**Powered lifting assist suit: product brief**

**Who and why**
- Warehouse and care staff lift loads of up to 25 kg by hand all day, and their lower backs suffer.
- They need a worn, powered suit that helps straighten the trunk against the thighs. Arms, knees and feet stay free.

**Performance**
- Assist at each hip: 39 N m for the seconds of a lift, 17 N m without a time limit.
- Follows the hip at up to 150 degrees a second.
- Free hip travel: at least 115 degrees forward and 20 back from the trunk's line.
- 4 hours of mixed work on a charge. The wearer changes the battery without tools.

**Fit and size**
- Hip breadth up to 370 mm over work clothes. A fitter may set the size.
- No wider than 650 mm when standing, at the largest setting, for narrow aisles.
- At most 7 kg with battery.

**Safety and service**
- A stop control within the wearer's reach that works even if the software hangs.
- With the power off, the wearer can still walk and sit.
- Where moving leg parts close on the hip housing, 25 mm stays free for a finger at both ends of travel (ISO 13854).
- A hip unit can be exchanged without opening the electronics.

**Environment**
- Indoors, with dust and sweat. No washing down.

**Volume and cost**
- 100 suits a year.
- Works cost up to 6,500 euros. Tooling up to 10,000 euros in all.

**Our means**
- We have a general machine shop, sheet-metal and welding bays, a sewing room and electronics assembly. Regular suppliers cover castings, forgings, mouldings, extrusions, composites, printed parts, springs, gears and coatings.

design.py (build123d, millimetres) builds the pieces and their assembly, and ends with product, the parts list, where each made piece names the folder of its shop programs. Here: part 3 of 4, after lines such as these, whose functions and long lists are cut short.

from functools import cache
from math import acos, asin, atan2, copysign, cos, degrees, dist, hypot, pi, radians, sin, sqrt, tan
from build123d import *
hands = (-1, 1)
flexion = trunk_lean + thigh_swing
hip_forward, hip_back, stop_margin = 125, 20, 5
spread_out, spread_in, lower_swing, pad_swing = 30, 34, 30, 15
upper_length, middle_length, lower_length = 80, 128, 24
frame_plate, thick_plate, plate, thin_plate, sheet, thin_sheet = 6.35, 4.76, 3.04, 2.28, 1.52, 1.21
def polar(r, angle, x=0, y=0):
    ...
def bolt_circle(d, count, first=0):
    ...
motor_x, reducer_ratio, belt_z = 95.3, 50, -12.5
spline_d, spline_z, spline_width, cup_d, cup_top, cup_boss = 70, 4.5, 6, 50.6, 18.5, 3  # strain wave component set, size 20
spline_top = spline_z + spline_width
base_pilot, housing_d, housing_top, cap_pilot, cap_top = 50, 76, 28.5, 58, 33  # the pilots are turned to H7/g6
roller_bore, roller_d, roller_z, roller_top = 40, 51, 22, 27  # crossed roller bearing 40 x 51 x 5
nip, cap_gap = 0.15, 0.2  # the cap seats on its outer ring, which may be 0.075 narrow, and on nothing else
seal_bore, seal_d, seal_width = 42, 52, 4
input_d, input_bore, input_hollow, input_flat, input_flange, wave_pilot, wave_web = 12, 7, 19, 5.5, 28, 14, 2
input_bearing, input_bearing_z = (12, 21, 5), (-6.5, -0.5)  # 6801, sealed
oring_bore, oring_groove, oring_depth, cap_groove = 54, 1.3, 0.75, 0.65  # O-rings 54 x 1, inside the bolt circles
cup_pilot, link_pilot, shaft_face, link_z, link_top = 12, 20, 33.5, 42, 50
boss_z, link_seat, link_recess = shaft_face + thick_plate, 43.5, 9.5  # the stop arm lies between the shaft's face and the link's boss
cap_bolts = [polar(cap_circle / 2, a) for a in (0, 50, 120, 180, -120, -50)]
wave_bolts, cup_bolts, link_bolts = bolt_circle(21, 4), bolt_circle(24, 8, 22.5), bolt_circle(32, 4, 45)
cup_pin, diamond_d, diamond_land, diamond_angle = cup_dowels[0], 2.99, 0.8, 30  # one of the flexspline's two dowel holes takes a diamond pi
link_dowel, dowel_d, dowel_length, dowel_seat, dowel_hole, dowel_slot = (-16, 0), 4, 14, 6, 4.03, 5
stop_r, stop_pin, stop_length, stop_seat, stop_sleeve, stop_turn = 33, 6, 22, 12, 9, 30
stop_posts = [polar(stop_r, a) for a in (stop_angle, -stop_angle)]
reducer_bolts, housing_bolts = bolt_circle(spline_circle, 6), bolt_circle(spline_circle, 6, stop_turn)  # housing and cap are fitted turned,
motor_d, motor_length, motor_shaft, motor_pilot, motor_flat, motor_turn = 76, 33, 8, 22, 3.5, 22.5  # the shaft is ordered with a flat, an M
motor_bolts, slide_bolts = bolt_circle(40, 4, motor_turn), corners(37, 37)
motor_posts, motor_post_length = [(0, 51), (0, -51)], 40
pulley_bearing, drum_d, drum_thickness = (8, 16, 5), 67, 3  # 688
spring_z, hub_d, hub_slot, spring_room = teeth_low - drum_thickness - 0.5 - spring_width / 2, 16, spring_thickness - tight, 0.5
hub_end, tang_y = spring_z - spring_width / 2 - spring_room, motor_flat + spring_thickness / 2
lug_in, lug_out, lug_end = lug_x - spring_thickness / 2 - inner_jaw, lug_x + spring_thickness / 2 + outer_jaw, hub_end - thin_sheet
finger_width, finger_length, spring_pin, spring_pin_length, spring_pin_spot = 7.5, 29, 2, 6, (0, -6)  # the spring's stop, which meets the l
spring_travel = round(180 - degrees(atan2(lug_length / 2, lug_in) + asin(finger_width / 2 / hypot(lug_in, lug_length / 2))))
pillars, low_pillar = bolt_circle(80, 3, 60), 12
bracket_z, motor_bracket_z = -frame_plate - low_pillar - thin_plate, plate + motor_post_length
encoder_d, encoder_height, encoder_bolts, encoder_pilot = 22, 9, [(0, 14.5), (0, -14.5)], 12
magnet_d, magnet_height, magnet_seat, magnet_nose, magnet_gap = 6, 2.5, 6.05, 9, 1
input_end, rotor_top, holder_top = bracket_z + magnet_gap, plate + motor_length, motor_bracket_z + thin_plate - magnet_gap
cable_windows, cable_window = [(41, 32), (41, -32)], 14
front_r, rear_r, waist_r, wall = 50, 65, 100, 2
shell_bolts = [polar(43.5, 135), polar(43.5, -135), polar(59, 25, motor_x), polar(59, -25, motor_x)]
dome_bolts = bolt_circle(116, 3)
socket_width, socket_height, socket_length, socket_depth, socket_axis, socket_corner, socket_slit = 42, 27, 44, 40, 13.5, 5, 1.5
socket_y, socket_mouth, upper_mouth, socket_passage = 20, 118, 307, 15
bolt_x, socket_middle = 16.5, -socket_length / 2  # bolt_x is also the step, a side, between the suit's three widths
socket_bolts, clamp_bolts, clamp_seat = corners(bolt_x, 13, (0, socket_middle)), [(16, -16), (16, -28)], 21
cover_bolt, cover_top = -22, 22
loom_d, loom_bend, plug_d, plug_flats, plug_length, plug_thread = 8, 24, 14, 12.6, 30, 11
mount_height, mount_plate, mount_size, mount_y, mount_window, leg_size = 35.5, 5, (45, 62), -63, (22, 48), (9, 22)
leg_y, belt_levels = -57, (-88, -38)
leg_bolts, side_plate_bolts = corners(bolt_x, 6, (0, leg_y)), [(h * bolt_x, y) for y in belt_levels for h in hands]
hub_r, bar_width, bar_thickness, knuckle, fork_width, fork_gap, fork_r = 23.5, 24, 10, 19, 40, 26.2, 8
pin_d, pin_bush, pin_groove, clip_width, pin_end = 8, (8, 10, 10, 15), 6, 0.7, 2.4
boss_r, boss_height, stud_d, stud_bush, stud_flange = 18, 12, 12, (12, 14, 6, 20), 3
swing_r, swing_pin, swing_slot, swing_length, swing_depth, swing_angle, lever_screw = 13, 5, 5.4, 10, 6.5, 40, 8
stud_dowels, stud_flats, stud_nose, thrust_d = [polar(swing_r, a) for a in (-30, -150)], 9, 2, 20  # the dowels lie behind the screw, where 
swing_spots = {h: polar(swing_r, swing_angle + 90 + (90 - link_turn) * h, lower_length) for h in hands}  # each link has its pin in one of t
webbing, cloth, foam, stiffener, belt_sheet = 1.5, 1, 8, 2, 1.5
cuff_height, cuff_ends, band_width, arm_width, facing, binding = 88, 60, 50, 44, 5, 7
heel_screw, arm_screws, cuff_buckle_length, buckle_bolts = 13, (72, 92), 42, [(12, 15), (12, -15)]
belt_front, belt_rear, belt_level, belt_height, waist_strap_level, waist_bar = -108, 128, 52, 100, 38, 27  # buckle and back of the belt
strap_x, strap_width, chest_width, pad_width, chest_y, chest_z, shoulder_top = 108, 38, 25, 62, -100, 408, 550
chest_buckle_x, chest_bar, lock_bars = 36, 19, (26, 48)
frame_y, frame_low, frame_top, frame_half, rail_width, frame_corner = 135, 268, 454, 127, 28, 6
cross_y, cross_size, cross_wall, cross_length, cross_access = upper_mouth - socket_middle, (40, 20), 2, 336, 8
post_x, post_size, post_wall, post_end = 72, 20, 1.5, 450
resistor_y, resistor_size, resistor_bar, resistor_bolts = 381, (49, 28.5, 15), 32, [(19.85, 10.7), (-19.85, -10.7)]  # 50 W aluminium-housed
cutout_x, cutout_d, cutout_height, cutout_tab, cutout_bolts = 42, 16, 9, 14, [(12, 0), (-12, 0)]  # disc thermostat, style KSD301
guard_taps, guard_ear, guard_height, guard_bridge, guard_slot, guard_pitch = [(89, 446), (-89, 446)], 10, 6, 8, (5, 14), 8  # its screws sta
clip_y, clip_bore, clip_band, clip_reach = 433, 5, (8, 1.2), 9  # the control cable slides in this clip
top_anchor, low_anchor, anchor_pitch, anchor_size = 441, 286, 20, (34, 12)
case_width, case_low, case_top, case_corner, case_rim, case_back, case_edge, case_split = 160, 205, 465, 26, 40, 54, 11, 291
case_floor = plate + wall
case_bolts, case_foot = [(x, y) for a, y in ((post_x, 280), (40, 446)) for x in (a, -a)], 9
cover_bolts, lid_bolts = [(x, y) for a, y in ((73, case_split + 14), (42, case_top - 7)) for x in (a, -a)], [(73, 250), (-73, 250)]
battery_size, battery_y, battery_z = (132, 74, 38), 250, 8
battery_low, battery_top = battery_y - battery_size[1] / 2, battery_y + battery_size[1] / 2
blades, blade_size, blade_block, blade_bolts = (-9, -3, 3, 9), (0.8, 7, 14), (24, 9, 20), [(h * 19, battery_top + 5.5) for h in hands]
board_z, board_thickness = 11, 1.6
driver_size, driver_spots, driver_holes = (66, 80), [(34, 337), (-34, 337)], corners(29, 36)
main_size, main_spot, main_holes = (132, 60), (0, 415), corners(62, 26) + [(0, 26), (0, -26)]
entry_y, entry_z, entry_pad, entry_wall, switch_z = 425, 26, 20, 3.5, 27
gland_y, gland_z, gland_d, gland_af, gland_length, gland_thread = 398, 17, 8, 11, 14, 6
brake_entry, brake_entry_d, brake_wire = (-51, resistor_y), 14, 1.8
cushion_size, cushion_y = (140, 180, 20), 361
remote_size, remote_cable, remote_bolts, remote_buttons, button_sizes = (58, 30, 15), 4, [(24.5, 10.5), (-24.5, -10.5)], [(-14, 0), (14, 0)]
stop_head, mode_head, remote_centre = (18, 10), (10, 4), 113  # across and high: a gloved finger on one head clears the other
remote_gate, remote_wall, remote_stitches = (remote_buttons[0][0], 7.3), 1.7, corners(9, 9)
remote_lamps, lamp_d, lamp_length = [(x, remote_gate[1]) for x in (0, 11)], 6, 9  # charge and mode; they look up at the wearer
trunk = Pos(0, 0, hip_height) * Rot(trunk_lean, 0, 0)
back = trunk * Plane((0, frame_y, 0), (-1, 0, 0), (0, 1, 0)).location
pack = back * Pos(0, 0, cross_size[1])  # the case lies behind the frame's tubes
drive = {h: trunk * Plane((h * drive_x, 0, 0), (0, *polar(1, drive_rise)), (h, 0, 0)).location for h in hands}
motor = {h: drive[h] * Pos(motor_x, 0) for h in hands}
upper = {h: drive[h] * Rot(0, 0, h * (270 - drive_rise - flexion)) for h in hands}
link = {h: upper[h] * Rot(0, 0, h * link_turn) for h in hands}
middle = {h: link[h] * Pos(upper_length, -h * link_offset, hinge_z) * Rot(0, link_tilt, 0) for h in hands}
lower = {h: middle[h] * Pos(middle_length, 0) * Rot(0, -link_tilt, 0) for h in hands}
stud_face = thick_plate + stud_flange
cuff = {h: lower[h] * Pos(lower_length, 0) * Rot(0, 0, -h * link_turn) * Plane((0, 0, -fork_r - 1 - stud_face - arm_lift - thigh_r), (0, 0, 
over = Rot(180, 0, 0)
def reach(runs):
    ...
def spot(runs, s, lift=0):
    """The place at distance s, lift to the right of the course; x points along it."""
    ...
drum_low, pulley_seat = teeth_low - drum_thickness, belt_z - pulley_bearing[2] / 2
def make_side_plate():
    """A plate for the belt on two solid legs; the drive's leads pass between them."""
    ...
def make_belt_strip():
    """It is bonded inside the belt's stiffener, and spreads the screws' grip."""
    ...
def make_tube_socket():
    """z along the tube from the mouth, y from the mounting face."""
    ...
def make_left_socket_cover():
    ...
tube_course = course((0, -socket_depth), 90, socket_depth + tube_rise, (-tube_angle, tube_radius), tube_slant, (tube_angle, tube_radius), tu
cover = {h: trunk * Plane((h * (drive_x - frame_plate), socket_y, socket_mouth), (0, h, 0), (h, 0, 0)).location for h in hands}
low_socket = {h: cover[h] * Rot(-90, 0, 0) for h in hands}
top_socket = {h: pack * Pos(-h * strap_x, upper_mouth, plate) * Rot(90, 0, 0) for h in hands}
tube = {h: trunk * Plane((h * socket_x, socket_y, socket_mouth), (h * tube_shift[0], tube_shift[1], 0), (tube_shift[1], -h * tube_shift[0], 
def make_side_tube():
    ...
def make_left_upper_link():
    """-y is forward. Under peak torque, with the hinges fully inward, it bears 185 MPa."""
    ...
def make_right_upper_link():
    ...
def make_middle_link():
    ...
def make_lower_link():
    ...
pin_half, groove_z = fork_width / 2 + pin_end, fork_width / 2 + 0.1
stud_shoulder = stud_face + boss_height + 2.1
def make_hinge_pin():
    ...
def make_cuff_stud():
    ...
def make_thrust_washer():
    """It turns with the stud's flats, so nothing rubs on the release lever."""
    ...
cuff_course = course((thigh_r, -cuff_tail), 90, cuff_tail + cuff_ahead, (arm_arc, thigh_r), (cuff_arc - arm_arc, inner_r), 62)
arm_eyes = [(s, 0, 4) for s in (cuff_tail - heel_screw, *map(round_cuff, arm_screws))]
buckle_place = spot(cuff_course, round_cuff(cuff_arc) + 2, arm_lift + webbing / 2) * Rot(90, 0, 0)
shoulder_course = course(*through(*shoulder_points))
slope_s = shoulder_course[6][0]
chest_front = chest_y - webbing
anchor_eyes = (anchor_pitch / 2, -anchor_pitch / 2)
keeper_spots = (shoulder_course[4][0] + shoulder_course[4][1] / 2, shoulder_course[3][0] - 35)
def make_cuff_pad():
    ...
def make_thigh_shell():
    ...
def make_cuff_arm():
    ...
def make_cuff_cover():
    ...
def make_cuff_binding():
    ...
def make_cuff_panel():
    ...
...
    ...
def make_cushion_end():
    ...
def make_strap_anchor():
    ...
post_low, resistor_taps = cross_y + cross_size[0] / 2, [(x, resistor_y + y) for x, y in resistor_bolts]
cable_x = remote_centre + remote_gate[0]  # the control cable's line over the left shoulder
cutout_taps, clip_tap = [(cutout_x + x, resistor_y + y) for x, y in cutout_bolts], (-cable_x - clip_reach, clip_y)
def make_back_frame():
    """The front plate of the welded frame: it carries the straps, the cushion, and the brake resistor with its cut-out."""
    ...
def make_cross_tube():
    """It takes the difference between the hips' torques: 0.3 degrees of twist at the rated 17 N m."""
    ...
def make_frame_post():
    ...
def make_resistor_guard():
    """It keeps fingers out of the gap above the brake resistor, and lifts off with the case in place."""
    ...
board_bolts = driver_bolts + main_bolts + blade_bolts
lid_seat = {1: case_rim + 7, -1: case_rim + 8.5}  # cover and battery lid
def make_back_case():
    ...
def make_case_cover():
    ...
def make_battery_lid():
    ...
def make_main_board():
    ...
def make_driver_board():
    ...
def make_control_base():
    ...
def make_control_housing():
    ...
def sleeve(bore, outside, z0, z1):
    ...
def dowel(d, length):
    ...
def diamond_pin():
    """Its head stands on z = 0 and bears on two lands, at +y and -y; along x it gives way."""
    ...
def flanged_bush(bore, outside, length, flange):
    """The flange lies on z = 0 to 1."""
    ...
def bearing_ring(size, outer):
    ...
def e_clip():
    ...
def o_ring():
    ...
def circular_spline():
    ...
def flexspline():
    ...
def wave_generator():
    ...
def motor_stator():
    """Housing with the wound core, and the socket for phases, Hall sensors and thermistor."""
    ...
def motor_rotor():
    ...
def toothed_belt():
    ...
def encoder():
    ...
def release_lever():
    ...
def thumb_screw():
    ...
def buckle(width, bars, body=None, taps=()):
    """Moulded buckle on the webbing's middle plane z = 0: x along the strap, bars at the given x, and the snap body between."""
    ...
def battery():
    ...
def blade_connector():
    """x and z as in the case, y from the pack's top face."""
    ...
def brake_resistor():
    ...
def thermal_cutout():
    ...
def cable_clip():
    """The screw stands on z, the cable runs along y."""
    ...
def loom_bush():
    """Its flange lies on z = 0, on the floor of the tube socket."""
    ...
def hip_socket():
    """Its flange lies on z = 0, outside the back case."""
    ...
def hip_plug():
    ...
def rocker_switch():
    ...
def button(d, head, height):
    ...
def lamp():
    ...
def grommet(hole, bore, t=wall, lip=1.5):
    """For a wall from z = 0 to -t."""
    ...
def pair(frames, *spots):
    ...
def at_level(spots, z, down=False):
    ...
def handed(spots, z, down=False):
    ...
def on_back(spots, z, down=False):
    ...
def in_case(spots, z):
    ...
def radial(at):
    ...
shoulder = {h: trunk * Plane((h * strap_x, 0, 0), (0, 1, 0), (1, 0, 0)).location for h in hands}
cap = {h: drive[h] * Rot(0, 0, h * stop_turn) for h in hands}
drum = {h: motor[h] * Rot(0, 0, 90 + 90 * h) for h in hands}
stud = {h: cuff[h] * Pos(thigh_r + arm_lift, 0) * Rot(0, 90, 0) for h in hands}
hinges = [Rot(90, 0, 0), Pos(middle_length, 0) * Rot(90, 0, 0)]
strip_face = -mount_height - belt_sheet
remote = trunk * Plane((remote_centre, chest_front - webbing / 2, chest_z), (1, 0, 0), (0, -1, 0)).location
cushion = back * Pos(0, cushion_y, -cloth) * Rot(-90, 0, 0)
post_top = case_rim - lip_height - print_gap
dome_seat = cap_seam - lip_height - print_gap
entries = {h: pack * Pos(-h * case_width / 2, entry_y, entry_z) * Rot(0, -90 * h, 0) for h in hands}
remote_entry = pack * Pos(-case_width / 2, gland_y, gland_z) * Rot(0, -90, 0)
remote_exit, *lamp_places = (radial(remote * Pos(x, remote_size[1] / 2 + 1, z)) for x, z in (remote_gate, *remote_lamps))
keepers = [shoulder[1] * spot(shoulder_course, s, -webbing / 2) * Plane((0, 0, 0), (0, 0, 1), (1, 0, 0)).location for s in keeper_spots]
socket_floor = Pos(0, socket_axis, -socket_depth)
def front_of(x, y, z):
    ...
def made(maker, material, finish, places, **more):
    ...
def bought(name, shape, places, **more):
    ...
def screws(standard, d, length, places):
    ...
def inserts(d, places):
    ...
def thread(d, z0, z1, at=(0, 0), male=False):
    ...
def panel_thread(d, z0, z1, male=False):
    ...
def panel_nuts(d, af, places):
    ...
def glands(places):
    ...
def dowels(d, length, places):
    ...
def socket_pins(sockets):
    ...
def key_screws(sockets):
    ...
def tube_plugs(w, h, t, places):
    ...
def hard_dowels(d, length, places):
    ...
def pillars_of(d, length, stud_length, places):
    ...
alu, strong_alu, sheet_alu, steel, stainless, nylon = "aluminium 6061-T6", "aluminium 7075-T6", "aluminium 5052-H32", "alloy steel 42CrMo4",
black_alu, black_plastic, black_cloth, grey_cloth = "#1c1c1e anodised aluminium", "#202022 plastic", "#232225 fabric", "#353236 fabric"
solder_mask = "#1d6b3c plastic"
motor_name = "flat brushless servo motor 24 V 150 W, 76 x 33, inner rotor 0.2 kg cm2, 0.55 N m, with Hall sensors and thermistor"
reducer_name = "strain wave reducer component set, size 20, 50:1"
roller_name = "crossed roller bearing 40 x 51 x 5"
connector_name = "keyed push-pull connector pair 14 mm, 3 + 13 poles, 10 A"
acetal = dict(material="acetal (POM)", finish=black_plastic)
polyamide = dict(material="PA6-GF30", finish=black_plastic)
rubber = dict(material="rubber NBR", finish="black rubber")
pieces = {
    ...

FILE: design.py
    "Left socket cover": made(make_left_socket_cover, nylon, black_plastic, [cover[1]]),
    "Lower socket": made(make_tube_socket, alu, black_alu, pair(low_socket)),
    "Upper socket": made(make_tube_socket, alu, black_alu, pair(top_socket)),
    "Side tube": made(make_side_tube, alu, black_alu, pair(tube)),
    "Right upper link": made(make_right_upper_link, strong_alu, black_alu, [link[-1]]),
    "Left upper link": made(make_left_upper_link, strong_alu, black_alu, [link[1]]),
    "Middle link": made(make_middle_link, strong_alu, black_alu, pair(middle)),
    "Lower link": made(make_lower_link, strong_alu, black_alu, pair(lower)),
    "Hinge pin": made(make_hinge_pin, "stainless steel 420", "stainless steel", pair(middle, *hinges)),
    "Cuff stud": made(make_cuff_stud, strong_alu, black_alu, pair(stud)),
    "Thrust washer": made(make_thrust_washer, "stainless steel 304", "stainless steel", pair(stud, Pos(0, 0, stud_shoulder))),
    "Cuff arm": made(make_cuff_arm, strong_alu, black_alu, pair(cuff)),
    "Thigh shell": made(make_thigh_shell, "ABS", black_plastic, pair(cuff)),
    "Cuff pad": made(make_cuff_pad, "foam", black_cloth, pair(cuff)),
    "Cuff filler": made(make_cuff_filler, "foam", black_cloth, pair(cuff)),
    "Cuff cover": made(make_cuff_cover, "fabric", grey_cloth, pair(cuff)),
    "Cuff binding": made(make_cuff_binding, "fabric", black_cloth, pair(cuff)),
    "Cuff panel": made(make_cuff_panel, "fabric", grey_cloth, pair(cuff)),
    "Cuff band": made(make_cuff_band, "fabric", black_cloth, pair(cuff)),
    "Side plate": made(make_side_plate, alu, black_alu, pair(cover)),
    "Belt strip": made(make_belt_strip, sheet_alu, "aluminium", pair(cover, *[lambda h, y=y: Pos(-h * bolt_x, y, strip_face) for y in belt_levels])),
    "Waist stiffener": made(make_waist_stiffener, "ABS", black_plastic, [trunk]),
    "Waist pad": made(make_waist_pad, "foam", black_cloth, [trunk]),
    "Waist lining": made(make_waist_lining, "fabric", grey_cloth, [trunk]),
    "Waist strap": made(make_waist_strap, "fabric", black_cloth, [trunk * Pos(0, 0, waist_strap_level) * Rot(0, 90 - 90 * h, 0) for h in hands]),
    "Shoulder strap": made(make_shoulder_strap, "fabric", black_cloth, pair(shoulder)),
    "Shoulder face": made(make_shoulder_face, "fabric", grey_cloth, pair(shoulder)),
    "Shoulder pad": made(make_shoulder_pad, "foam", black_cloth, pair(shoulder)),
    "Shoulder lining": made(make_shoulder_lining, "fabric", grey_cloth, pair(shoulder)),
    "Harness tab": made(make_harness_tab, "fabric", black_cloth, pair(shoulder)),
    "Cable keeper": made(make_cable_keeper, "fabric", black_cloth, keepers),
    "Right side strap": made(make_right_side_strap, "fabric", black_cloth, [trunk * Rot(0, 180, 0)]),
    "Left side strap": made(make_left_side_strap, "fabric", black_cloth, [trunk]),
    "Long chest strap": made(make_long_chest_strap, "fabric", black_cloth, [trunk]),
    "Short chest strap": made(make_short_chest_strap, "fabric", black_cloth, [trunk]),
    "Strap anchor": made(make_strap_anchor, sheet_alu, black_alu, [back * Pos(-h * strap_x, y, -webbing - plate) * Rot(0, 0, a) for h in hands for y, a in ((top_anchor, 0), (low_anchor, 90))]),
    "Back frame": made(make_back_frame, alu, black_alu, [back]),
    "Cross tube": made(make_cross_tube, alu, black_alu, [back]),
    "Frame post": made(make_frame_post, alu, black_alu, [radial(back * Pos(-h * post_x, post_low, plate + post_size / 2)) for h in hands]),
    "Cushion cover": made(make_cushion_cover, "fabric", grey_cloth, [cushion]),
    "Cushion foam": made(make_cushion_foam, "foam", black_cloth, [back * Pos(0, cushion_y, -cloth - cushion_size[2])]),
    "Cushion end": made(make_cushion_end, "fabric", grey_cloth, [cushion * Pos(0, cushion_size[2] / 2, z) for z in (cushion_size[1] / 2, -cushion_size[1] / 2 - cloth)]),
    "Back case": made(make_back_case, nylon, black_plastic, [pack]),
    "Case cover": made(make_case_cover, nylon, black_plastic, [pack]),
    "Battery lid": made(make_battery_lid, nylon, black_plastic, [pack]),
    "Resistor guard": made(make_resistor_guard, nylon, black_plastic, [back]),
    "Main board": made(make_main_board, "FR4", solder_mask, in_case([main_spot], board_z)),
    "Driver board": made(make_driver_board, "FR4", solder_mask, in_case(driver_spots, board_z)),
    "Control base": made(make_control_base, nylon, black_plastic, [remote]),
    "Control housing": made(make_control_housing, nylon, black_plastic, [remote]),

    "Motor stator": bought(motor_name, motor_stator, pair(motor, lambda h: Rot(0, 0, 90 - h * (90 - motor_turn))), material="steel", finish="aluminium", grams=330,
                           threads=[thread(4, plate, plate + 7, p) for p in bolt_circle(40, 4)]),
    "Motor rotor": bought(motor_name, motor_rotor, pair(motor), material="steel", finish="blackened steel", grams=100, threads=[thread(4, hub_end + 0.3, hub_end + 9.3)]),
    "Circular spline": bought(reducer_name, circular_spline, pair(drive), material="steel", finish="steel", grams=70),
    "Flexspline": bought(reducer_name, flexspline, pair(upper), material="steel", finish="steel", grams=25),
    "Wave generator": bought(reducer_name, wave_generator, pair(drive), material="steel", finish="steel", grams=40),
    "Output outer ring": bought(roller_name, lambda: sleeve(45.6, roller_d, roller_z, roller_top), pair(drive), material="steel", finish="steel", grams=14),
    "Output inner ring": bought(roller_name, lambda: sleeve(roller_bore, 45.5, roller_z, roller_top), pair(drive), material="steel", finish="steel", grams=12),
    "Input outer ring": bought("BEARING 6801", lambda: bearing_ring(input_bearing, True), pair(drive, *[Pos(0, 0, z) for z in input_bearing_z])),
    "Input inner ring": bought("BEARING 6801", lambda: bearing_ring(input_bearing, False), pair(drive, *[Pos(0, 0, z) for z in input_bearing_z])),
    "Pulley outer ring": bought("BEARING 688", lambda: bearing_ring(pulley_bearing, True), pair(motor, Pos(0, 0, pulley_seat))),
    "Pulley inner ring": bought("BEARING 688", lambda: bearing_ring(pulley_bearing, False), pair(motor, Pos(0, 0, pulley_seat))),
    "Lip seal": bought("rotary lip seal 42 x 52 x 4", lambda: sleeve(seal_bore, seal_d, cap_top - seal_width, cap_top), pair(drive), grams=4, **rubber),
    "Base O-ring": bought("ORING 54x1", o_ring, pair(drive, Pos(0, 0, spline_z - oring_depth / 2))),
    "Housing O-ring": bought("ORING 54x1", o_ring, pair(drive, Pos(0, 0, spline_top + oring_depth / 2))),
    "Cap O-ring": bought("ORING 54x1", o_ring, pair(drive, Pos(0, 0, roller_top + (cap_groove - nip) / 2))),
    "Belt": bought("toothed belt HTD 300-3M-6", toothed_belt, pair(drive), material="rubber CR", finish="black rubber", grams=4),
    "Motor detector": bought("magnetic angle encoder, 14 bit SPI, 3.3 V 15 mA", encoder, pair(motor, Pos(0, 0, motor_bracket_z + thin_plate) * Rot(0, 0, 180)), material="PBT-GF30", finish=black_plastic, grams=7),
    "Hip detector": bought("magnetic angle encoder, 14 bit SPI, 3.3 V 15 mA, multi-turn absolute", encoder, pair(drive, Pos(0, 0, bracket_z) * over), material="PBT-GF30", finish=black_plastic, grams=7),
    # Both magnets are magnetised across their diameter and sit in non-magnetic metal: 55 to 65 mT at the chip. The detectors lie on either side of the spring, so 0.5 degrees of error is under 1 N m at the hip.
    "Motor magnet": bought("MAGNET 6x2.5", lambda: dowel(magnet_d, magnet_height), pair(motor, Pos(0, 0, holder_top - magnet_height))),
    "Hip magnet": bought("MAGNET 6x2.5", lambda: dowel(magnet_d, magnet_height), pair(drive, Pos(0, 0, input_end))),
    "Link dowel": dowels(dowel_d, dowel_length, pair(upper, Pos(*link_dowel, shaft_face - dowel_seat))),
    # It is pressed in with its lands along the bolt circle.
    "Flexspline dowel": bought("hardened diamond locating pin, head 3 g6 x 3, shank 3 x 5", diamond_pin, pair(upper, Pos(*cup_pin, cup_top - cup_boss)), material="bearing steel 100Cr6", finish="blackened steel"),
    "Spring pin": dowels(spring_pin, spring_pin_length, pair(motor, Pos(*spring_pin_spot, lug_end))),
    "Lower socket dowel": socket_pins(low_socket),
    "Upper socket dowel": socket_pins(top_socket),
    "Stud dowel": dowels(swing_pin, 8, pair(stud, *at_level(stud_dowels, 0))),
    "Stop pin": hard_dowels(stop_pin, stop_length, pair(cap, *at_level(stop_posts, housing_top - stop_seat))),
    "Stop buffer": bought("polyurethane buffer sleeve 5.9 x 9 x 5", lambda: sleeve(stop_pin - 0.1, stop_sleeve, 0, 5), pair(cap, *at_level(stop_posts, cap_top)), material="TPU", finish="black rubber"),
    "Swing pin": hard_dowels(swing_pin, swing_length, pair(lower, lambda h: Pos(*swing_spots[h], swing_depth - swing_length - fork_r))),
    "Hinge bush": bought("flanged bush 8 x 10 x 10, fibre-filled polyamide, 80 MPa", lambda: flanged_bush(*pin_bush), pair(middle, *[at * turn * Pos(0, 0, bar_width / 2) for at in hinges for turn in (Rot(), over)]), **polyamide),
    "Swivel bush": bought("flanged bush 12 x 14 x 6, fibre-filled polyamide, 80 MPa", lambda: flanged_bush(*stud_bush), pair(lower, Pos(lower_length, 0, boss_height - fork_r), Pos(lower_length, 0, -fork_r) * over), **polyamide),
    "Retaining ring": bought("DIN6799 6", e_clip, pair(middle, *[at * turn * Pos(0, 0, groove_z + 0.03) * Rot(0, 0, 90) for at in hinges for turn in (Rot(), over)]), finish="blackened steel"),
    "Release lever": bought("safety clamping lever M6 x 8, 40 long, with locking patch; the handle idles until it is pressed in", release_lever,
                            pair(lower, Pos(lower_length, 0, stud_shoulder + thin_plate - stud_face - fork_r - 1) * Rot(0, 0, 180)), grams=14, **polyamide, threads=[thread(6, 0, -lever_screw, male=True)]),
    "Cuff buckle": bought("screw-on side-release buckle 50", lambda: buckle(band_width, [cuff_buckle_length], (0, 34), buckle_bolts), pair(cuff, buckle_place), grams=16, **acetal,
                          threads=[thread(3, -webbing / 2, 5.5, p) for p in buckle_bolts]),
    "Waist buckle": bought("side-release buckle 50", lambda: buckle(band_width, [-waist_bar, waist_bar], (-20, 20)), [front_of(0, belt_front - webbing / 2, waist_strap_level)], grams=22, **acetal),
    "Chest buckle": bought("side-release buckle 25", lambda: buckle(chest_width, [-chest_bar, chest_bar], (-13, 13)), [front_of(chest_buckle_x, chest_front, chest_z)], grams=8, **acetal),
    "Ladder lock": bought("ladder lock 38", lambda: buckle(strap_width, [lock_bars[0], sum(lock_bars) / 2, lock_bars[1]]), pair(shoulder, spot(shoulder_course, slope_s) * Rot(90, 0, 0)), grams=5, **acetal),
    "Battery": bought("lithium-ion pack 25.2 V 4 Ah (100 Wh) 20 A, 29.4 V when full, with protection board, fuse, thermistor and blade contacts", battery, in_case([(0, battery_y)], battery_z), material="ABS", finish="#2a4f8f plastic", grams=620),
    "Battery connector": bought("blade connector, 4 poles, 20 A, with lead and XT30 plug", blade_connector, in_case([(0, battery_top)], 0), grams=8, **polyamide),
    "Brake resistor": bought("aluminium-housed resistor 5.6 ohm, rated 50 W, with lead", brake_resistor, on_back([(0, resistor_y)], plate), material=alu, finish="aluminium", grams=30),
    "Thermal cut-out": bought("thermal cut-out 70 C, normally closed, reset by hand, 48 V DC 10 A", thermal_cutout, on_back([(cutout_x, resistor_y)], plate), material="bakelite", finish=black_plastic, grams=5),
    "Loom bush": bought("strain-relief bush M14 x 0.75, moulded onto the loom", loom_bush, pair(low_socket, socket_floor), grams=3, **polyamide,
                        threads=[panel_thread(plug_d, -socket_length + socket_depth, -socket_length + socket_depth - 7, True)]),
    "Hip socket": bought(connector_name, hip_socket, pair(entries), grams=6, **polyamide, threads=[panel_thread(plug_d, 0, -plug_thread, True)]),
    "Hip plug": bought(connector_name, hip_plug, pair(entries), grams=8, **polyamide),
    "Power switch": bought("SWITCH rocker", rocker_switch, [radial(pack * Pos(0, case_top, switch_z))]),
    "Stop button": bought("latching stop switch 12 mm, 1 NC, 30 V 1 A", lambda: button(button_sizes[0], *stop_head), [remote * Pos(*remote_buttons[0], remote_size[2])], material="PC", finish=black_plastic, grams=5,
                          threads=[panel_thread(button_sizes[0], 0, -10, True)]),
    "Mode button": bought("push-button switch 8 mm, 1 NO, 30 V 0.1 A", lambda: button(button_sizes[1], *mode_head), [remote * Pos(*remote_buttons[1], remote_size[2])], material="PC", finish=black_plastic, grams=2,
                          threads=[panel_thread(button_sizes[1], 0, -10, True)]),
    "Stop nut": panel_nuts(button_sizes[0], 14, [remote * Pos(*remote_buttons[0], remote_size[2] - wall)]),
    "Mode nut": panel_nuts(button_sizes[1], 10, [remote * Pos(*remote_buttons[1], remote_size[2] - wall)]),
    "Panel lamp": bought("LED panel lamp 6 mm, red and green, 2 V 5 mA", lamp, lamp_places, material="PC", finish="#2f9e44 plastic", grams=1, threads=[panel_thread(lamp_d, 0, -lamp_length, True)]),
    "Lamp nut": panel_nuts(lamp_d, 8, [at * Pos(0, 0, -remote_wall) for at in lamp_places]),
    "Hip nut": panel_nuts(plug_d, 18, pair(entries, Pos(0, 0, -entry_wall) * Rot(0, 0, 90))),
    "Loom nut": panel_nuts(plug_d, 18, pair(low_socket, Pos(0, socket_axis, -socket_length))),
    "Cross tube plug": tube_plugs(*cross_size, cross_wall, [back * Plane((-h * cross_length / 2, cross_y, plate + cross_size[1] / 2), (0, 1, 0), (-h, 0, 0)).location for h in hands]),
    "Post plug": tube_plugs(post_size, post_size, post_wall, [radial(back * Pos(-h * post_x, post_end, plate + post_size / 2)) for h in hands]),
    "Window grommet": bought("rubber grommet 14 x 11", lambda: grommet(cable_window, 11, frame_plate, 1), pair(drive, *handed(cable_windows[:1], 0)), **rubber),
    "Upper grommet": bought("split rubber grommet 15 x 8", lambda: grommet(socket_passage, loom_d, socket_length - socket_depth, 0.7), pair(top_socket, Pos(0, socket_axis, -socket_length) * over), **rubber),
    "Brake grommet": bought("split rubber grommet 14 x 4", lambda: grommet(brake_entry_d, 4, lip=0.7), in_case([brake_entry], case_floor), **rubber),
    "Control gland": glands([remote_entry]),
    "Cord grip": glands([remote_exit]),
    "Gland nut": panel_nuts(gland_d, 10, [remote_entry * Pos(0, 0, -wall), remote_exit * Pos(0, 0, -remote_wall)]),
    "Cable clip": bought("nylon P-clip 5", cable_clip, on_back([clip_tap], plate), material="PA6", finish=black_plastic),
    "Motor pillar": pillars_of(3, motor_post_length, 3, pair(motor, *at_level(motor_posts, plate))),

    "Low pillar": pillars_of(4, low_pillar, 4.5, pair(drive, *at_level(pillars, -frame_plate, True))),
    "Lid screw": bought("knurled thumb screw M4 x 16, DIN 464", thumb_screw, in_case(lid_bolts, lid_seat[-1]), material="stainless steel 303", finish="blackened steel", grams=6, threads=[thread(4, 0, -16, male=True)]),

    "Reducer screw": screws("ISO7380", 4, 25, pair(drive, *at_level(reducer_bolts, -frame_plate, True))),
    "Cap screw": screws("ISO10642", 3, 10, pair(cap, *at_level(cap_bolts, cap_top))),
    "Flexspline screw": screws("ISO4762", 4, 10, pair(upper, *at_level(cup_bolts, cup_top - cup_boss, True))),
    "Wave screw": screws("ISO10642", 3, 5, pair(drive, *at_level(wave_bolts, spline_top))),
    "Link screw": screws("ISO4762", 5, 16, pair(upper, *at_level(link_bolts, link_seat))),
    "Pulley screw": screws("ISO4026", 4, 12, pair(drive, Pos(-input_flat - 12, 0, belt_z) * Rot(0, -90, 0))),
    "Motor screw": screws("ISO7380", 4, 8, pair(motor, *handed(motor_bolts, 0, True))),
    "Slide screw": screws("ISO7380", 4, 8, pair(motor, *at_level(slide_bolts, plate))),
    "Hub screw": screws("ISO7380", 4, 8, pair(motor, Pos(0, 0, lug_end) * over)),
    "Lug screw": screws("ISO7380", 3, 6, pair(drum, Pos(-lug_out, 0, spring_z) * Rot(0, -90, 0))),
    "Hip bracket screw": screws("ISO7380", 4, 8, pair(drive, *at_level(pillars, bracket_z, True))),
    "Bracket screw": screws("ISO7380", 3, 8, pair(motor, *at_level(motor_posts, motor_bracket_z + thin_plate))),
    "Motor detector screw": screws("ISO4762", 2, 4, pair(motor, *at_level(encoder_bolts, motor_bracket_z + thin_plate + 2))),
    "Hip detector screw": screws("ISO4762", 2, 4, pair(drive, *at_level(encoder_bolts, bracket_z - 2, True))),
    "Shell screw": screws("ISO4762", 3, 14, pair(drive, *at_level(shell_bolts, -frame_plate - 3, True))),
    "Shell insert": inserts(3, pair(drive, *at_level(shell_bolts, 0, True))),
    "Dome screw": screws("ISO4762", 3, 20, pair(motor, *at_level(dome_bolts, dome_seat + 14))),
    "Dome insert": inserts(3, pair(motor, *at_level(dome_bolts, dome_seat))),
    "Lower socket screw": screws("ISO7380", 4, 14, pair(cover, *at_level(socket_bolts, frame_plate))),
    "Upper socket screw": screws("ISO7380", 4, 10, pair(top_socket, *[Pos(x, -cross_wall, z) * Rot(90, 0, 0) for x, z in socket_bolts])),
    "Lower clamp screw": screws("ISO4762", 4, 16, pair(low_socket, *[radial(Pos(x, clamp_seat, z)) for x, z in clamp_bolts])),
    "Upper clamp screw": screws("ISO4762", 4, 16, pair(top_socket, *[radial(Pos(x, clamp_seat, z)) for x, z in clamp_bolts])),
    "Lower key screw": key_screws(low_socket),
    "Upper key screw": key_screws(top_socket),
    "Socket cover screw": screws("ISO7380", 3, 8, pair(cover, Pos(0, cover_bolt, frame_plate + 4))),
    "Side plate screw": screws("ISO4762", 4, 35, pair(cover, *at_level(leg_bolts, mount_plate - mount_height, True))),
    "Waist screw": screws("ISO7380", 4, 8, pair(cover, *at_level(side_plate_bolts, strip_face - sheet, True))),
    "Stud screw": screws("ISO10642", 6, 12, pair(stud, over)),
    "Cuff screw": screws("ISO7380", 4, 6, pair(cuff, *[radial(spot(cuff_course, s, foam - 0.1)) for s, z, d in arm_eyes])),
    "Buckle screw": screws("ISO7380", 3, 8, pair(cuff, *[buckle_place * at for at in at_level(buckle_bolts, -webbing / 2 - stiffener, True)])),
    "Anchor screw": screws("ISO7380", 3, 8, on_back([p for h in hands for e in anchor_eyes for p in ((e - h * strap_x, top_anchor), (-h * strap_x, low_anchor + e))], -webbing - plate, True)),
    "Resistor screw": screws("ISO7380", 3, 5, on_back(resistor_taps, plate + 2)),
    "Cut-out screw": screws("ISO7380", 3, 4, on_back(cutout_taps, plate + 1)),
    "Clip screw": screws("ISO7380", 3, 4, on_back([clip_tap], plate + clip_band[1])),
    "Guard screw": screws("ISO7380", 3, 5, on_back(guard_taps, plate + wall)),
    "Case screw": screws("ISO7380", 3, 25, in_case(case_bolts, case_floor)),
    "Board screw": screws("ISO7380", 3, 6, in_case(board_bolts, board_z + board_thickness)),
    "Board insert": inserts(3, in_case(board_bolts, board_z)),
    "Case cover screw": screws("ISO4762", 3, 16, in_case(cover_bolts, lid_seat[1])),
    "Case cover insert": inserts(3, in_case(cover_bolts, post_top)),
    "Lid insert": inserts(4, in_case(lid_bolts, post_top)),
    "Control screw": screws("ISO7380", 3, 8, [remote * at for at in at_level(remote_bolts, 11)]),
    "Control insert": inserts(3, [remote * at for at in at_level(remote_bolts, 8)]),
}


def copies(name):
    maker, entry, places = pieces[name]
    shape = maker()
    return [at * shape for at in places]


# ======== Cables. Sockets on the boards: x, y on the board
driver_plugs = {"phases": (-7, 23), "hall": (-16, 35), "detectors": (4, 35), "power": (-28, -25), "bus": (29, -25.5)}
main_plugs = {"battery": (0, -15), "right power": (22, -23), "left power": (-22, -23), "right bus": (45, -24), "left bus": (-45, -24), "switch": (12, 12), "control": (-34, 22), "brake": (-51, 6)}
plug_top = board_z + board_thickness + 9


def xyz(at, *point):
    return [round(v, 3) for v in (at * Pos(*point)).position]


def way(at, *direction):
    return [round(v, 5) for v in ((at * Pos(*direction)).position - at.position).normalized()]


def mark(at, point, direction):
    return ["frame", xyz(at, *point), way(at, *direction)]


def plug(board, socket, way_z):
    return mark(pack, (board[0] + socket[0], board[1] + socket[1], plug_top), (0, 0, way_z))


def loom(h):
    """Each drive's own cable: from its bush up the side tube and round to its plug on the case. Inside, three leads go on from the socket, each with a plug of its own kind."""
    along = [socket_length - socket_depth, *[s for s0, length, turn, at in tube_course for s in (s0, s0 + length / 2)][2:], reach(tube_course) + 8]
    tail, top, tube_z = case_width / 2 + plug_length, upper_mouth + socket_length + 4, plate + socket_axis
    bow = [((tail + loom_bend / 2 - 1, (top + entry_y - loom_bend) / 2, tube_z + 3), (0.85, 0.5, 0.1)), ((tail + loom_bend, entry_y - loom_bend, entry_z - 3), (0, 1, 0.1)), ((tail, entry_y, entry_z), (-1, 0, 0))]
    sheath = [*[mark(tube[h] * spot(tube_course, s), (0, 0, 0), (1, 0, 0)) for s in along], *[mark(pack, (-h * x, y, z), (-h * a, b, c)) for (x, y, z), (a, b, c) in bow]]
    leads = {"phases": (4, -2, 0), "hall": (2.5, 2, -1.5), "detectors": (2.5, 2, 1.5)}
    arches = {-1: [(50, 391, 39), (49, 411, 35), (46, 405, 31)], 1: [(-49, 408, 43), (-59, 410, 29), (-38, 417, 32)]}[h]
    return [{"d": loom_d, "finish": "black rubber", "through": sheath},
            *[{"d": d, "finish": "black rubber", "through": [
                mark(pack, (-h * (case_width / 2 - plug_thread), entry_y + v, entry_z + u), (h, 0, 0)), mark(pack, arch, (0, -1, 0.2)),
                plug(driver_spots[h > 0], driver_plugs[name], -1)]} for (name, (d, u, v)), arch in zip(leads.items(), arches)]]


def drive_cables(h):
    """The loom's four leads, which part at its bush."""
    def inside(*marks):
        return [mark(drive[h], (x, h * y, z), (a, h * b, c)) for (x, y, z), (a, b, c) in marks]

    def window(x, y):
        return [((x - 7, y + 9, -18.5), (0.45, -0.7, 0.55)), ((x, y, -frame_plate / 2), (0.15, -0.15, 1))]

    tab, along = polar(motor_d / 2 + 5, 90 + motor_turn, motor_x), (*polar(1, motor_turn), 0)
    ends = [
        (4, (3, -2), [*window(42.5, 34.5), ((58, 33.5, plate + 9), (1, 0.1, 0)), ((tab[0] - 6 * along[0], tab[1] - 6 * along[1], plate + 9), along)]),
        (2.5, (-2, 2), [*window(38.2, 33), ((56, 33.5, plate + 13.5), (1, 0.1, 0)), ((tab[0] - 6 * along[0], tab[1] - 6 * along[1], plate + 13.5), along)]),
        (2.5, (2, 2), [*window(41.5, 29), ((46, 22, 30), (0.1, -0.2, 1)), ((62, 6, 49), (1, -0.6, 0.2)), ((motor_x - encoder_d / 2 - 4, 0, motor_bracket_z + thin_plate + 5), (1, 0, 0))]),
        (2.5, (-2, -3), [((30, 42, -25.5), (0.1, -1, 0)), ((32, 16, -25.5), (0, -1, 0)), ((encoder_d / 2 + 4, 0, bracket_z - 5), (-1, 0, 0))])]
    return [{"d": d, "finish": "black rubber", "through": [mark(cover[h], (h * u, -socket_length - 7, v - socket_axis), (0, -1, 0)), *inside(*marks)]} for d, (u, v), marks in ends]


def jumper(d, finish, start, end, height):
    a, b = Vector(*start), Vector(*end)
    return {"d": d, "finish": finish, "through": [mark(pack, (*start, plug_top), (0, 0, 1)), mark(pack, (*tuple((a + b) / 2)[:2], height), tuple(b - a)), mark(pack, (*end, plug_top), (0, 0, -1))]}


def on_main(name):
    return main_spot[0] + main_plugs[name][0], main_spot[1] + main_plugs[name][1]


def on_driver(h, name):
    return driver_spots[h > 0][0] + driver_plugs[name][0], driver_spots[h > 0][1] + driver_plugs[name][1]


def brake_lead(side, *marks):
    x, y = brake_entry[0], brake_entry[1] + side * (brake_wire / 2 + 0.1)
    return {"d": brake_wire, "finish": "white rubber", "through": [
        *marks, *[mark(pack, (x, y, z), (0, 0, 1)) for z in (plate - 1, plug_top)], plug(main_spot, (main_plugs["brake"][0] + 4 * side, main_plugs["brake"][1]), -1)]}


side_name = {-1: "right", 1: "left"}
wire_z, clip_z = plate + cutout_height - 3, plate + clip_band[1] + clip_bore / 2
cables = [
    *[cable for h in hands for cable in loom(h) + drive_cables(h)],
    *[jumper(4.5, "red rubber", on_main(f"{side_name[h]} power"), on_driver(h, "power"), 44) for h in hands],
    *[jumper(3, "grey rubber", on_main(f"{side_name[h]} bus"), on_driver(h, "bus"), 39) for h in hands],
    {"d": 5, "finish": "red rubber", "through": [mark(pack, (0, battery_top + 6, case_floor + 1 + blade_block[2]), (0, 0, 1)), mark(pack, (0, battery_top + 24, 43), (0, 1, 0)),
                                                 mark(pack, (0, main_spot[1] - 38, 41), (0, 1, 0)), plug(main_spot, main_plugs["battery"], -1)]},
    brake_lead(-1, mark(back, (-resistor_size[0] / 2, resistor_y, wire_z), (-1, 0, 0))),
    {"d": brake_wire, "finish": "white rubber", "through": [
        mark(back, (resistor_size[0] / 2, resistor_y - 4, wire_z), (1, -0.6, 0)), mark(back, (cutout_x - 2.4, resistor_y - cutout_tab + 1, wire_z), (1, -0.3, 0))]},
    brake_lead(1, *[mark(back, (x, resistor_y + cutout_tab - 1, wire_z), (-1, 0, 0)) for x in (cutout_x - 2.4, -resistor_size[0] / 2)]),
    {"d": 3, "finish": "black rubber", "through": [mark(pack, (0, case_top - 17.1, switch_z), (0.3, -1, 0.9)), mark(pack, (6, case_top - 28, 33), (0.6, -1, 0)), plug(main_spot, main_plugs["switch"], -1)]},
    {"d": 1.5, "finish": "red rubber", "through": [mark(remote, (x, 0, 6.5), (-1, 0, 0)) for x in (remote_buttons[1][0] - button_sizes[1] / 2, remote_buttons[0][0] + button_sizes[0] / 2)]},
    *[{"d": 1.5, "finish": "grey rubber", "through": [mark(remote, (x, remote_size[1] / 2 + 2 - lamp_length, remote_gate[1]), (1, 0, 0)) for x in ends]}
      for ends in ((remote_gate[0] + remote_cable / 2, remote_lamps[0][0] - lamp_d / 2), (remote_lamps[0][0] + lamp_d / 2, remote_lamps[1][0] - lamp_d / 2))],
    # It slides under the keepers and through the clip, behind which 100 of slack hang for letting the strap out.
    {"d": remote_cable, "finish": "black rubber", "through": [
        *[mark(remote_exit, (0, 0, z), (0, 0, 1)) for z in (button_sizes[0] / 2 - remote_size[1] / 2 - 1, gland_length)],
        *[mark(shoulder[1] * spot(shoulder_course, s, lift), (0, 0, cable_x - strap_x), (-1, 0, 0))
          for s, lift in ((slope_s + 52, 9), (slope_s + 14, 9), (shoulder_course[5][0], 5), (shoulder_course[4][0], 5), (shoulder_course[3][0] - 2, 10.5), (keeper_spots[1], 4.5), (shoulder_course[2][0], 5))],
        *[mark(back, (-cable_x, y, clip_z), (0, -1, 0)) for y in (frame_top, gland_y - 24)], mark(back, (-cable_x - 13, gland_y - 42, clip_z + 6), (-1, 0, 0.5)),
        mark(pack, (-frame_half, gland_y - 20, 0), (0, 1, 0.3)), *[mark(remote_entry, (0, 0, z), (0, 0, -1)) for z in (gland_length, -gland_thread)],
        mark(pack, (-42, gland_y + 23, 35), (0.6, 1, 0.3)), plug(main_spot, main_plugs["control"], -1)]},
]


# ======== Bodies, joints and the order of assembly
def named(h, *names):
    """The copies of these pieces on one side, or all of them for h = 0."""
    out = []
    for name in names:
        count = len(pieces[name][2])
        out += [f"{name}-{k + 1}" for k in range(count) if not h or count == 1 or (k >= count / 2) == (h > 0)]
    return out


def one(h, name, k=0):
    return named(h, name)[k]


def put(h, names, at=None, direction=(0, 0, 1), travel=60, pick=slice(None), **more):
    step = {"put": named(h, *names.split(", "))[pick], **more}
    return step | ({"from": way(at, *direction), "travel": travel} if at else {})


def bring(group, at, direction, travel):
    return {"put": ["@" + group], "from": way(at, *direction), "travel": travel}


def from_inside(nuts, thread_at, case_at, rise):
    """Nuts that are lowered into an open case, and run onto a thread in its wall."""
    return {"put": nuts, "path": [[round(10 * v, 3) for v in way(thread_at, 0, 0, -1)], [round(rise * v, 3) for v in way(case_at, 0, 0, 1)]]}


def side_bodies(h):
    side, pins, rings = side_name[h], named(h, "Hinge pin"), named(h, "Retaining ring")
    return {
        f"{side} upper link": named(h, f"{side.title()} upper link", "Assist shaft", "Bearing nut", "Flexspline", "Output inner ring", "Stop arm", "Flexspline screw", "Flexspline dowel", "Link screw",
                                    "Link dowel") + [pins[0], *rings[:2]],
        f"{side} middle link": named(h, "Middle link", "Hinge bush"),
        f"{side} lower link": named(h, "Lower link", "Swivel bush", "Swing pin") + [pins[1], *rings[2:]],
        f"{side} cuff": named(h, "Cuff arm", "Cuff stud", "Stud screw", "Stud dowel", "Thrust washer", "Release lever", "Thigh shell", "Cuff screw", "Cuff pad", "Cuff filler", "Cuff cover", "Cuff binding",
                              "Cuff panel", "Cuff band", "Cuff buckle", "Buckle screw"),
        f"{side} input": named(h, "Input shaft", "Hip magnet", "Wave generator", "Wave screw", "Input inner ring", "Second pulley", "Pulley screw"),
        f"{side} rotor": named(h, "Motor rotor", "Magnet holder", "Motor magnet", "Spring hub", "Spring pin", "Spring stop", "Hub screw", "Spiral spring", "Pulley inner ring"),
        f"{side} pulley": named(h, "First pulley", "Pulley outer ring", "Lug screw")}


def side_joints(h):
    side = side_name[h]

    def hinge(name, on, moves, at, axis, **more):
        return {"name": f"{side} {name}", "type": "hinge", "on": on if on == "frame" else f"{side} {on}", "moves": f"{side} {moves}", "at": xyz(at, 0, 0, 0), "axis": way(at, *axis), **more}

    return [
        hinge("hip", "frame", "upper link", drive[h] * Pos(0, 0, roller_z + 2.5), (0, 0, -h), range=[-hip_back - flexion, hip_forward - flexion]),
        hinge("upper hinge", "upper link", "middle link", middle[h], (0, -1, 0), range=[-spread_in, spread_out], holds_by="load"),
        hinge("lower hinge", "middle link", "lower link", lower[h], (0, -1, 0), range=[-lower_swing, spread_in], holds_by="load"),
        hinge("pad swivel", "lower link", "cuff", lower[h] * Pos(lower_length, 0, -2), (0, 0, -h), range=[-pad_swing, pad_swing], holds_by="load"),
        hinge("input", "frame", "input", drive[h], (0, 0, -h)),
        hinge("motor", "frame", "rotor", motor[h] * Pos(0, 0, plate + motor_length / 2), (0, 0, -h)),
        hinge("spring", "rotor", "pulley", motor[h] * Pos(0, 0, belt_z), (0, 0, -h), range=[-spring_travel, spring_travel])]


def side_stops(h):
    pairs = {"upper hinge": ("Middle link", f"{side_name[h].title()} upper link", -spread_in, spread_out), "lower hinge": ("Lower link", "Middle link", -lower_swing, spread_in),
             "pad swivel": ("Cuff stud", "Swing pin", -pad_swing, pad_swing), "spring": ("First pulley", "Spring stop", -spring_travel, spring_travel)}
    return [{"joint": f"{side_name[h]} {joint}", "at": end, "between": [one(h, a), one(h, b)]} for joint, (a, b, *ends) in pairs.items() for end in ends]


def joined(h, *rows):
    return [[copy, one(h, b), how] for a, b, how in rows for copy in named(h, a)]


def side_joins(h):
    side = side_name[h].title()
    return joined(
        h, ("Output outer ring", "Reducer housing", "press"), ("Output inner ring", "Assist shaft", "press"), ("Input outer ring", "Reducer base", "press"), ("Input inner ring", "Input shaft", "press"),
        ("Lip seal", "Bearing cap", "press"), ("Stop pin", "Reducer housing", "press"), ("Link dowel", "Assist shaft", "press"), ("Hip magnet", "Input shaft", "glue"), ("Motor magnet", "Magnet holder", "glue"),
        ("Magnet holder", "Motor rotor", "glue"), ("Flexspline dowel", "Assist shaft", "press"), ("Cuff panel", "Cuff cover", "sew"),
        ("Pulley outer ring", "First pulley", "press"), ("Spring pin", "Spring hub", "press"), ("Spiral spring", "Spring hub", "press"), ("Shell insert", f"{side} middle shell", "press"), ("Dome insert", f"{side} middle shell", "press"),
        ("Side tube", "Lower socket", "clamp"), ("Side tube", "Upper socket", "clamp"), ("Hinge bush", "Middle link", "press"), ("Swivel bush", "Lower link", "press"),
        ("Lower socket dowel", "Lower socket", "press"), ("Upper socket dowel", "Upper socket", "press"), ("Swing pin", "Lower link", "press"), ("Stud dowel", "Cuff arm", "press"),
        ("Cuff binding", "Cuff cover", "sew"), ("Cuff pad", "Thigh shell", "glue"), ("Cuff filler", "Thigh shell", "glue"), ("Cuff filler", "Cuff cover", "glue"),
        ("Cuff band", "Thigh shell", "sew"), ("Cuff band", "Cuff buckle", "tie"), ("Waist strap", "Waist stiffener", "sew"), ("Waist strap", "Waist buckle", "tie"),
        ("Shoulder strap", "Shoulder face", "sew"), ("Shoulder face", "Shoulder pad", "glue"), ("Shoulder lining", "Shoulder pad", "glue"), ("Shoulder strap", "Ladder lock", "tie"),
        ("Harness tab", "Ladder lock", "sew"), (f"{side} side strap", "Harness tab", "sew"), ("Short chest strap" if h > 0 else "Long chest strap", "Harness tab", "sew"),
        ("Window grommet", "Sub-frame", "snap"), ("Upper grommet", "Upper socket", "snap"), ("Belt strip", "Waist stiffener", "glue"),
        ("Frame post", "Cross tube", "weld"), ("Frame post", "Back frame", "weld"), ("Post plug", "Frame post", "press"), ("Cross tube plug", "Cross tube", "press"),
    ) + [[a, b, "press"] for a, b in zip(named(h, "Stop buffer"), named(h, "Stop pin"))]


def drive_steps(h):
    side, at, out, inward, first, second = side_name[h], drive[h], (0, 0, 1), (0, 0, -1), slice(0, 1), slice(1, 2)
    title = side.title()

    def on(names, direction=out, travel=60, **more):
        return put(h, names, at, direction, travel, **more)

    return [
        {"group": f"{side} input", "steps": [
            # The anvil backs the first bearing's inner ring through the empty seat; the second bearing is pressed on both rings at once, with base and shaft on the anvil.
            put(h, "Reducer base"), on("Input outer ring, Input inner ring", out, 20, pick=slice(1, None, 2)), on("Input shaft"),
            on("Input outer ring, Input inner ring", inward, 30, pick=slice(0, None, 2)), on("Wave generator"), on("Wave screw"), on("Base O-ring")]},
        {"group": f"{side} pulley", "steps": [put(h, "First pulley"), on("Pulley outer ring, Pulley inner ring")]},
        {"group": f"{side} motor", "steps": [
            put(h, "Motor stator, Motor rotor"), on("Motor plate", inward), on("Motor screw", inward), bring(f"{side} pulley", at, inward, 40), on("Spring hub", inward), on("Spiral spring", inward),
            put(h, "Lug screw", drum[h], (-1, 0, 0), 20), on("Spring pin", inward), on("Spring stop", inward), on("Hub screw", inward),
            on("Magnet holder"), on("Motor magnet"), on("Motor pillar"), on("Motor bracket"), on("Bracket screw"), on("Motor detector"), on("Motor detector screw")]},
        {"group": f"{side} shell", "steps": [put(h, f"{title} middle shell"), on("Shell insert", inward, 20), on("Dome insert", out, 20)]},
        {"group": f"{side} lower socket", "steps": [put(h, "Lower socket"), on("Lower socket dowel", out, 20), put(h, "Loom bush", trunk), put(h, "Loom nut", trunk, inward, 20)]},
        {"group": f"{side} upper socket", "steps": [put(h, "Upper socket"), put(h, "Upper socket dowel", back, inward, 20)]},
        {"group": f"{side} drive", "steps": [
            put(h, "Reducer housing"), on("Output outer ring, Output inner ring"), on("Assist shaft"), on("Link dowel"), on("Stop pin"), on("Cap O-ring"), on("Bearing cap"), on("Cap screw"), on("Lip seal"), on("Stop buffer"), on("Stop arm"),
            on("Bearing nut", inward), on("Flexspline dowel", inward), on("Flexspline", inward), on("Flexspline screw", inward), on("Housing O-ring", inward), on("Circular spline", inward), bring(f"{side} input", at, inward, 60),
            on("Sub-frame", inward), put(h, "Window grommet", in_place="opened"), on("Reducer screw", inward), on("Second pulley", inward), on("Pulley screw", (-1, 0, 0), 50), on("Hip magnet", inward),
            bring(f"{side} motor", at, out, 80), on("Slide screw"), put(h, "Belt", in_place="wound"), on("Low pillar", inward), on("Hip bracket", inward), on("Hip bracket screw", inward),
            on("Hip detector", inward), on("Hip detector screw", inward), bring(f"{side} lower socket", at, inward, 60), on("Lower socket screw"), bring(f"{side} shell", at, out, 70),
            on(f"{title} inner shell", inward), on("Shell screw", inward), on("Outer shell"), on("Dome screw"), put(h, f"{title} socket cover", trunk, travel=90), on("Socket cover screw")]},
        {"group": f"{side} cuff", "steps": [
            put(h, "Cuff arm"), put(h, "Stud dowel", stud[h], out, 20), put(h, "Cuff stud", stud[h], out, 25), put(h, "Stud screw", stud[h], inward, 20), put(h, "Thigh shell", cuff[h], out, 80),
            put(h, "Cuff buckle", cuff[h] * buckle_place, out, 20), put(h, "Buckle screw", cuff[h] * buckle_place, inward, 20),
            *[put(h, "Cuff screw", screw_at, out, 20, slice(k, k + 1)) for k, screw_at in enumerate(pieces["Cuff screw"][2][len(arm_eyes) * (h > 0):][:len(arm_eyes)])],
            put(h, "Cuff pad", cuff[h], (0, -1, 0), 120), *[put(h, name, cuff[h], (0, 1, 0)) for name in ("Cuff filler", "Cuff cover", "Cuff binding", "Cuff panel")],
            put(h, "Cuff band", in_place="threaded")]},
        {"group": f"{side} bar", "steps": [put(h, "Middle link"), put(h, "Hinge bush", middle[h], (0, -1, 0), 20, slice(0, None, 2)), put(h, "Hinge bush", middle[h], (0, 1, 0), 20, slice(1, None, 2))]},
        {"group": f"{side} leg", "steps": [
            put(h, "Lower link"), on("Swivel bush", out, 20, pick=first), on("Swivel bush", inward, 20, pick=second), on("Swing pin", inward, 20), bring(f"{side} bar", lower[h], (-1, 0, 0), 30), put(h, f"{title} upper link", lower[h], (-1, 0, 0), 30),
            put(h, "Hinge pin", middle[h], (0, 1, 0)), put(h, "Retaining ring", middle[h], inward, 20, slice(0, None, 2)), put(h, "Retaining ring", middle[h], out, 20, slice(1, None, 2)),
            bring(f"{side} cuff", at, inward, 30), on("Thrust washer", out, 20), on("Release lever", out, 30)]},
        {"group": f"{side} shoulder", "steps": [
            put(h, "Shoulder pad"), put(h, "Shoulder lining", trunk, inward), put(h, "Shoulder face", trunk), put(h, "Ladder lock", shoulder[h] * spot(shoulder_course, slope_s), (0, -1, 0), 20),
            put(h, "Shoulder strap", in_place="threaded"), put(h, "Harness tab", in_place="threaded"),
            *[put(0, "Cable keeper", at, (0, 1, 0), 20, slice(k, k + 1)) for k, at in enumerate(keepers) if h > 0]]}]


def frame_steps(h):
    side, rear, front = side_name[h], (0, 0, 1), (0, 0, -1)
    return [bring(f"{side} upper socket", back, rear, 60), put(h, "Upper socket screw", back, front), put(h, "Side tube", trunk, (0, 0, -1)),
            put(h, "Upper key screw", top_socket[h], (-1, 0, 0), 20), put(h, "Upper clamp screw", back, rear),
            bring(f"{side} drive", trunk, (0, 0, -1), 80), put(h, "Lower key screw", cover[h], (-1, 0, 0), 30), put(h, "Lower clamp screw", drive[h], front, 40),
            put(h, "Upper grommet", trunk, travel=20), put(h, "Side plate", drive[h], front), put(h, "Side plate screw", drive[h], front)]


def assembly_order():
    rear, front = (0, 0, 1), (0, 0, -1)
    return [
        {"group": "weldment", "steps": [put(0, "Back frame"), put(0, "Cross tube", back, rear, 30), put(0, "Frame post", back, rear, 30)]},
        *[step for h in hands for step in drive_steps(h)],
        {"group": "case", "steps": [
            put(0, "Back case"), put(0, "Board insert", back, rear), put(0, "Case cover insert, Lid insert", back, rear), put(0, "Power switch", back, (0, 1, 0), 30), put(0, "Brake grommet", back, rear),
            *[step for h in hands for step in (put(h, "Hip socket", entries[h], travel=20), from_inside(named(h, "Hip nut"), entries[h], back, 50))],
            put(0, "Control gland", remote_entry, travel=20), from_inside(named(0, "Gland nut")[:1], remote_entry, back, 50)]},
        {"group": "cushion", "steps": [put(0, "Cushion cover"), put(0, "Cushion foam", back, (0, 1, 0), 230), put(0, "Cushion end", back, (0, 1, 0), 20, slice(0, 1)), put(0, "Cushion end", back, (0, -1, 0), 20, slice(1, 2))]},
        {"group": "control", "steps": [
            put(0, "Control housing"), put(0, "Cord grip, Panel lamp", remote_exit, travel=20), from_inside(named(0, "Gland nut", "Lamp nut")[1:], remote_exit, remote, -20),
            put(0, "Stop button, Mode button", remote, rear, 20), put(0, "Stop nut, Mode nut", remote, front, 20)]},
        {"group": "belt", "steps": [put(0, "Waist stiffener"), *[put(h, "Belt strip", drive[h], front, 30) for h in hands]]},
        {"group": "waist strap", "steps": [put(0, "Waist buckle"), put(0, "Waist strap", in_place="threaded")]},
        {"group": "chest strap", "steps": [put(0, "Chest buckle"), put(0, "Long chest strap, Short chest strap", in_place="threaded")]},
        {"put": ["@weldment"]}, *[put(h, "Cross tube plug", trunk, (h, 0, 0), 20) for h in hands], put(0, "Post plug", trunk, travel=20),
        put(0, "Brake resistor, Thermal cut-out, Cable clip", back, rear), put(0, "Resistor screw, Cut-out screw, Clip screw", back, rear),
        *[step for h in hands for step in frame_steps(h)],
        bring("case", back, rear, 60), put(0, "Case screw", back, rear), put(0, "Main board, Driver board, Battery connector", back, rear), put(0, "Board screw", back, rear),
        put(0, "Case cover", back, rear, 30), put(0, "Case cover screw", back, rear, 30),
        put(0, "Resistor guard", trunk, travel=30), put(0, "Guard screw", back, rear), bring("cushion", back, front, 30),
        bring("belt", trunk, (0, 0, -1), 180), *[put(h, "Waist screw", drive[h], front, 30) for h in hands], put(0, "Waist pad", trunk, (0, 0, -1), 180), put(0, "Waist lining", trunk, (0, 0, -1), 180),
        bring("waist strap", back, front, 80),
        *[step for h in hands for step in (bring(f"{side_name[h]} shoulder", back, front, 30), put(h, f"{side_name[h].title()} side strap", in_place="threaded"))],
        put(0, "Strap anchor", back, front, 20), put(0, "Anchor screw", back, front, 20),
        bring("chest strap", back, front, 20),
        put(0, "Control base", remote, rear, 20), put(0, "Control insert", remote, rear, 20), bring("control", remote, rear, 30), put(0, "Control screw", remote, rear, 20),
        *[step for h in hands for step in ({"put": [f"@{side_name[h]} leg"], "from": way(drive[h], *rear), "travel": 30}, put(h, "Link screw", drive[h], rear, 30))],
        *[put(h, "Hip plug", entries[h], travel=20) for h in hands], put(0, "Battery", back, rear), put(0, "Battery lid", back, rear, 30), put(0, "Lid screw", back, rear, 30)]


def both_hips(angle):
    return {"right hip": angle, "left hip": angle}


if __name__ == "__main__":
    assembly = Compound(children=[
        *copies("Sub-frame"),  # Sub-frame
        *copies("Reducer base"),  # Reducer base
        *copies("Reducer housing"),  # Reducer housing
        *copies("Bearing cap"),  # Bearing cap
        *copies("Input shaft"),  # Input shaft
        *copies("Assist shaft"),  # Assist shaft
        *copies("Stop arm"),  # Stop arm
        *copies("Bearing nut"),  # Bearing nut
        *copies("Magnet holder"),  # Magnet holder
        *copies("First pulley"),  # First pulley
        *copies("Second pulley"),  # Second pulley
        *copies("Spring hub"),  # Spring hub
        *copies("Spiral spring"),  # Spiral spring
        *copies("Spring stop"),  # Spring stop
        *copies("Motor plate"),  # Motor plate
        *copies("Motor bracket"),  # Motor bracket
        *copies("Hip bracket"),  # Hip bracket
        *copies("Right inner shell"),  # Right inner shell
        *copies("Left inner shell"),  # Left inner shell
        *copies("Right middle shell"),  # Right middle shell
        *copies("Left middle shell"),  # Left middle shell
        *copies("Outer shell"),  # Outer shell
        *copies("Right socket cover"),  # Right socket cover
        *copies("Left socket cover"),  # Left socket cover
        *copies("Lower socket"),  # Lower socket
        *copies("Upper socket"),  # Upper socket
        *copies("Side tube"),  # Side tube
        *copies("Right upper link"),  # Right upper link
        *copies("Left upper link"),  # Left upper link
        *copies("Middle link"),  # Middle link
        *copies("Lower link"),  # Lower link
        *copies("Hinge pin"),  # Hinge pin
        *copies("Cuff stud"),  # Cuff stud
        *copies("Thrust washer"),  # Thrust washer
        *copies("Cuff arm"),  # Cuff arm
        *copies("Thigh shell"),  # Thigh shell
        *copies("Cuff pad"),  # Cuff pad
        *copies("Cuff filler"),  # Cuff filler
        *copies("Cuff cover"),  # Cuff cover
        *copies("Cuff binding"),  # Cuff binding
        *copies("Cuff panel"),  # Cuff panel
        *copies("Cuff band"),  # Cuff band
        *copies("Side plate"),  # Side plate
        *copies("Belt strip"),  # Belt strip
        *copies("Waist stiffener"),  # Waist stiffener
        *copies("Waist pad"),  # Waist pad
        *copies("Waist lining"),  # Waist lining
        *copies("Waist strap"),  # Waist strap
        *copies("Shoulder strap"),  # Shoulder strap
        *copies("Shoulder face"),  # Shoulder face
        *copies("Shoulder pad"),  # Shoulder pad
        *copies("Shoulder lining"),  # Shoulder lining
        *copies("Harness tab"),  # Harness tab
        *copies("Cable keeper"),  # Cable keeper
        *copies("Right side strap"),  # Right side strap
        *copies("Left side strap"),  # Left side strap
        *copies("Long chest strap"),  # Long chest strap
        *copies("Short chest strap"),  # Short chest strap
        *copies("Strap anchor"),  # Strap anchor
        *copies("Back frame"),  # Back frame
        *copies("Cross tube"),  # Cross tube
        *copies("Frame post"),  # Frame post
        *copies("Cushion cover"),  # Cushion cover
        *copies("Cushion foam"),  # Cushion foam
        *copies("Cushion end"),  # Cushion end
        *copies("Back case"),  # Back case
        *copies("Case cover"),  # Case cover
        *copies("Battery lid"),  # Battery lid
        *copies("Resistor guard"),  # Resistor guard
        *copies("Main board"),  # Main board
        *copies("Driver board"),  # Driver board
        *copies("Control base"),  # Control base
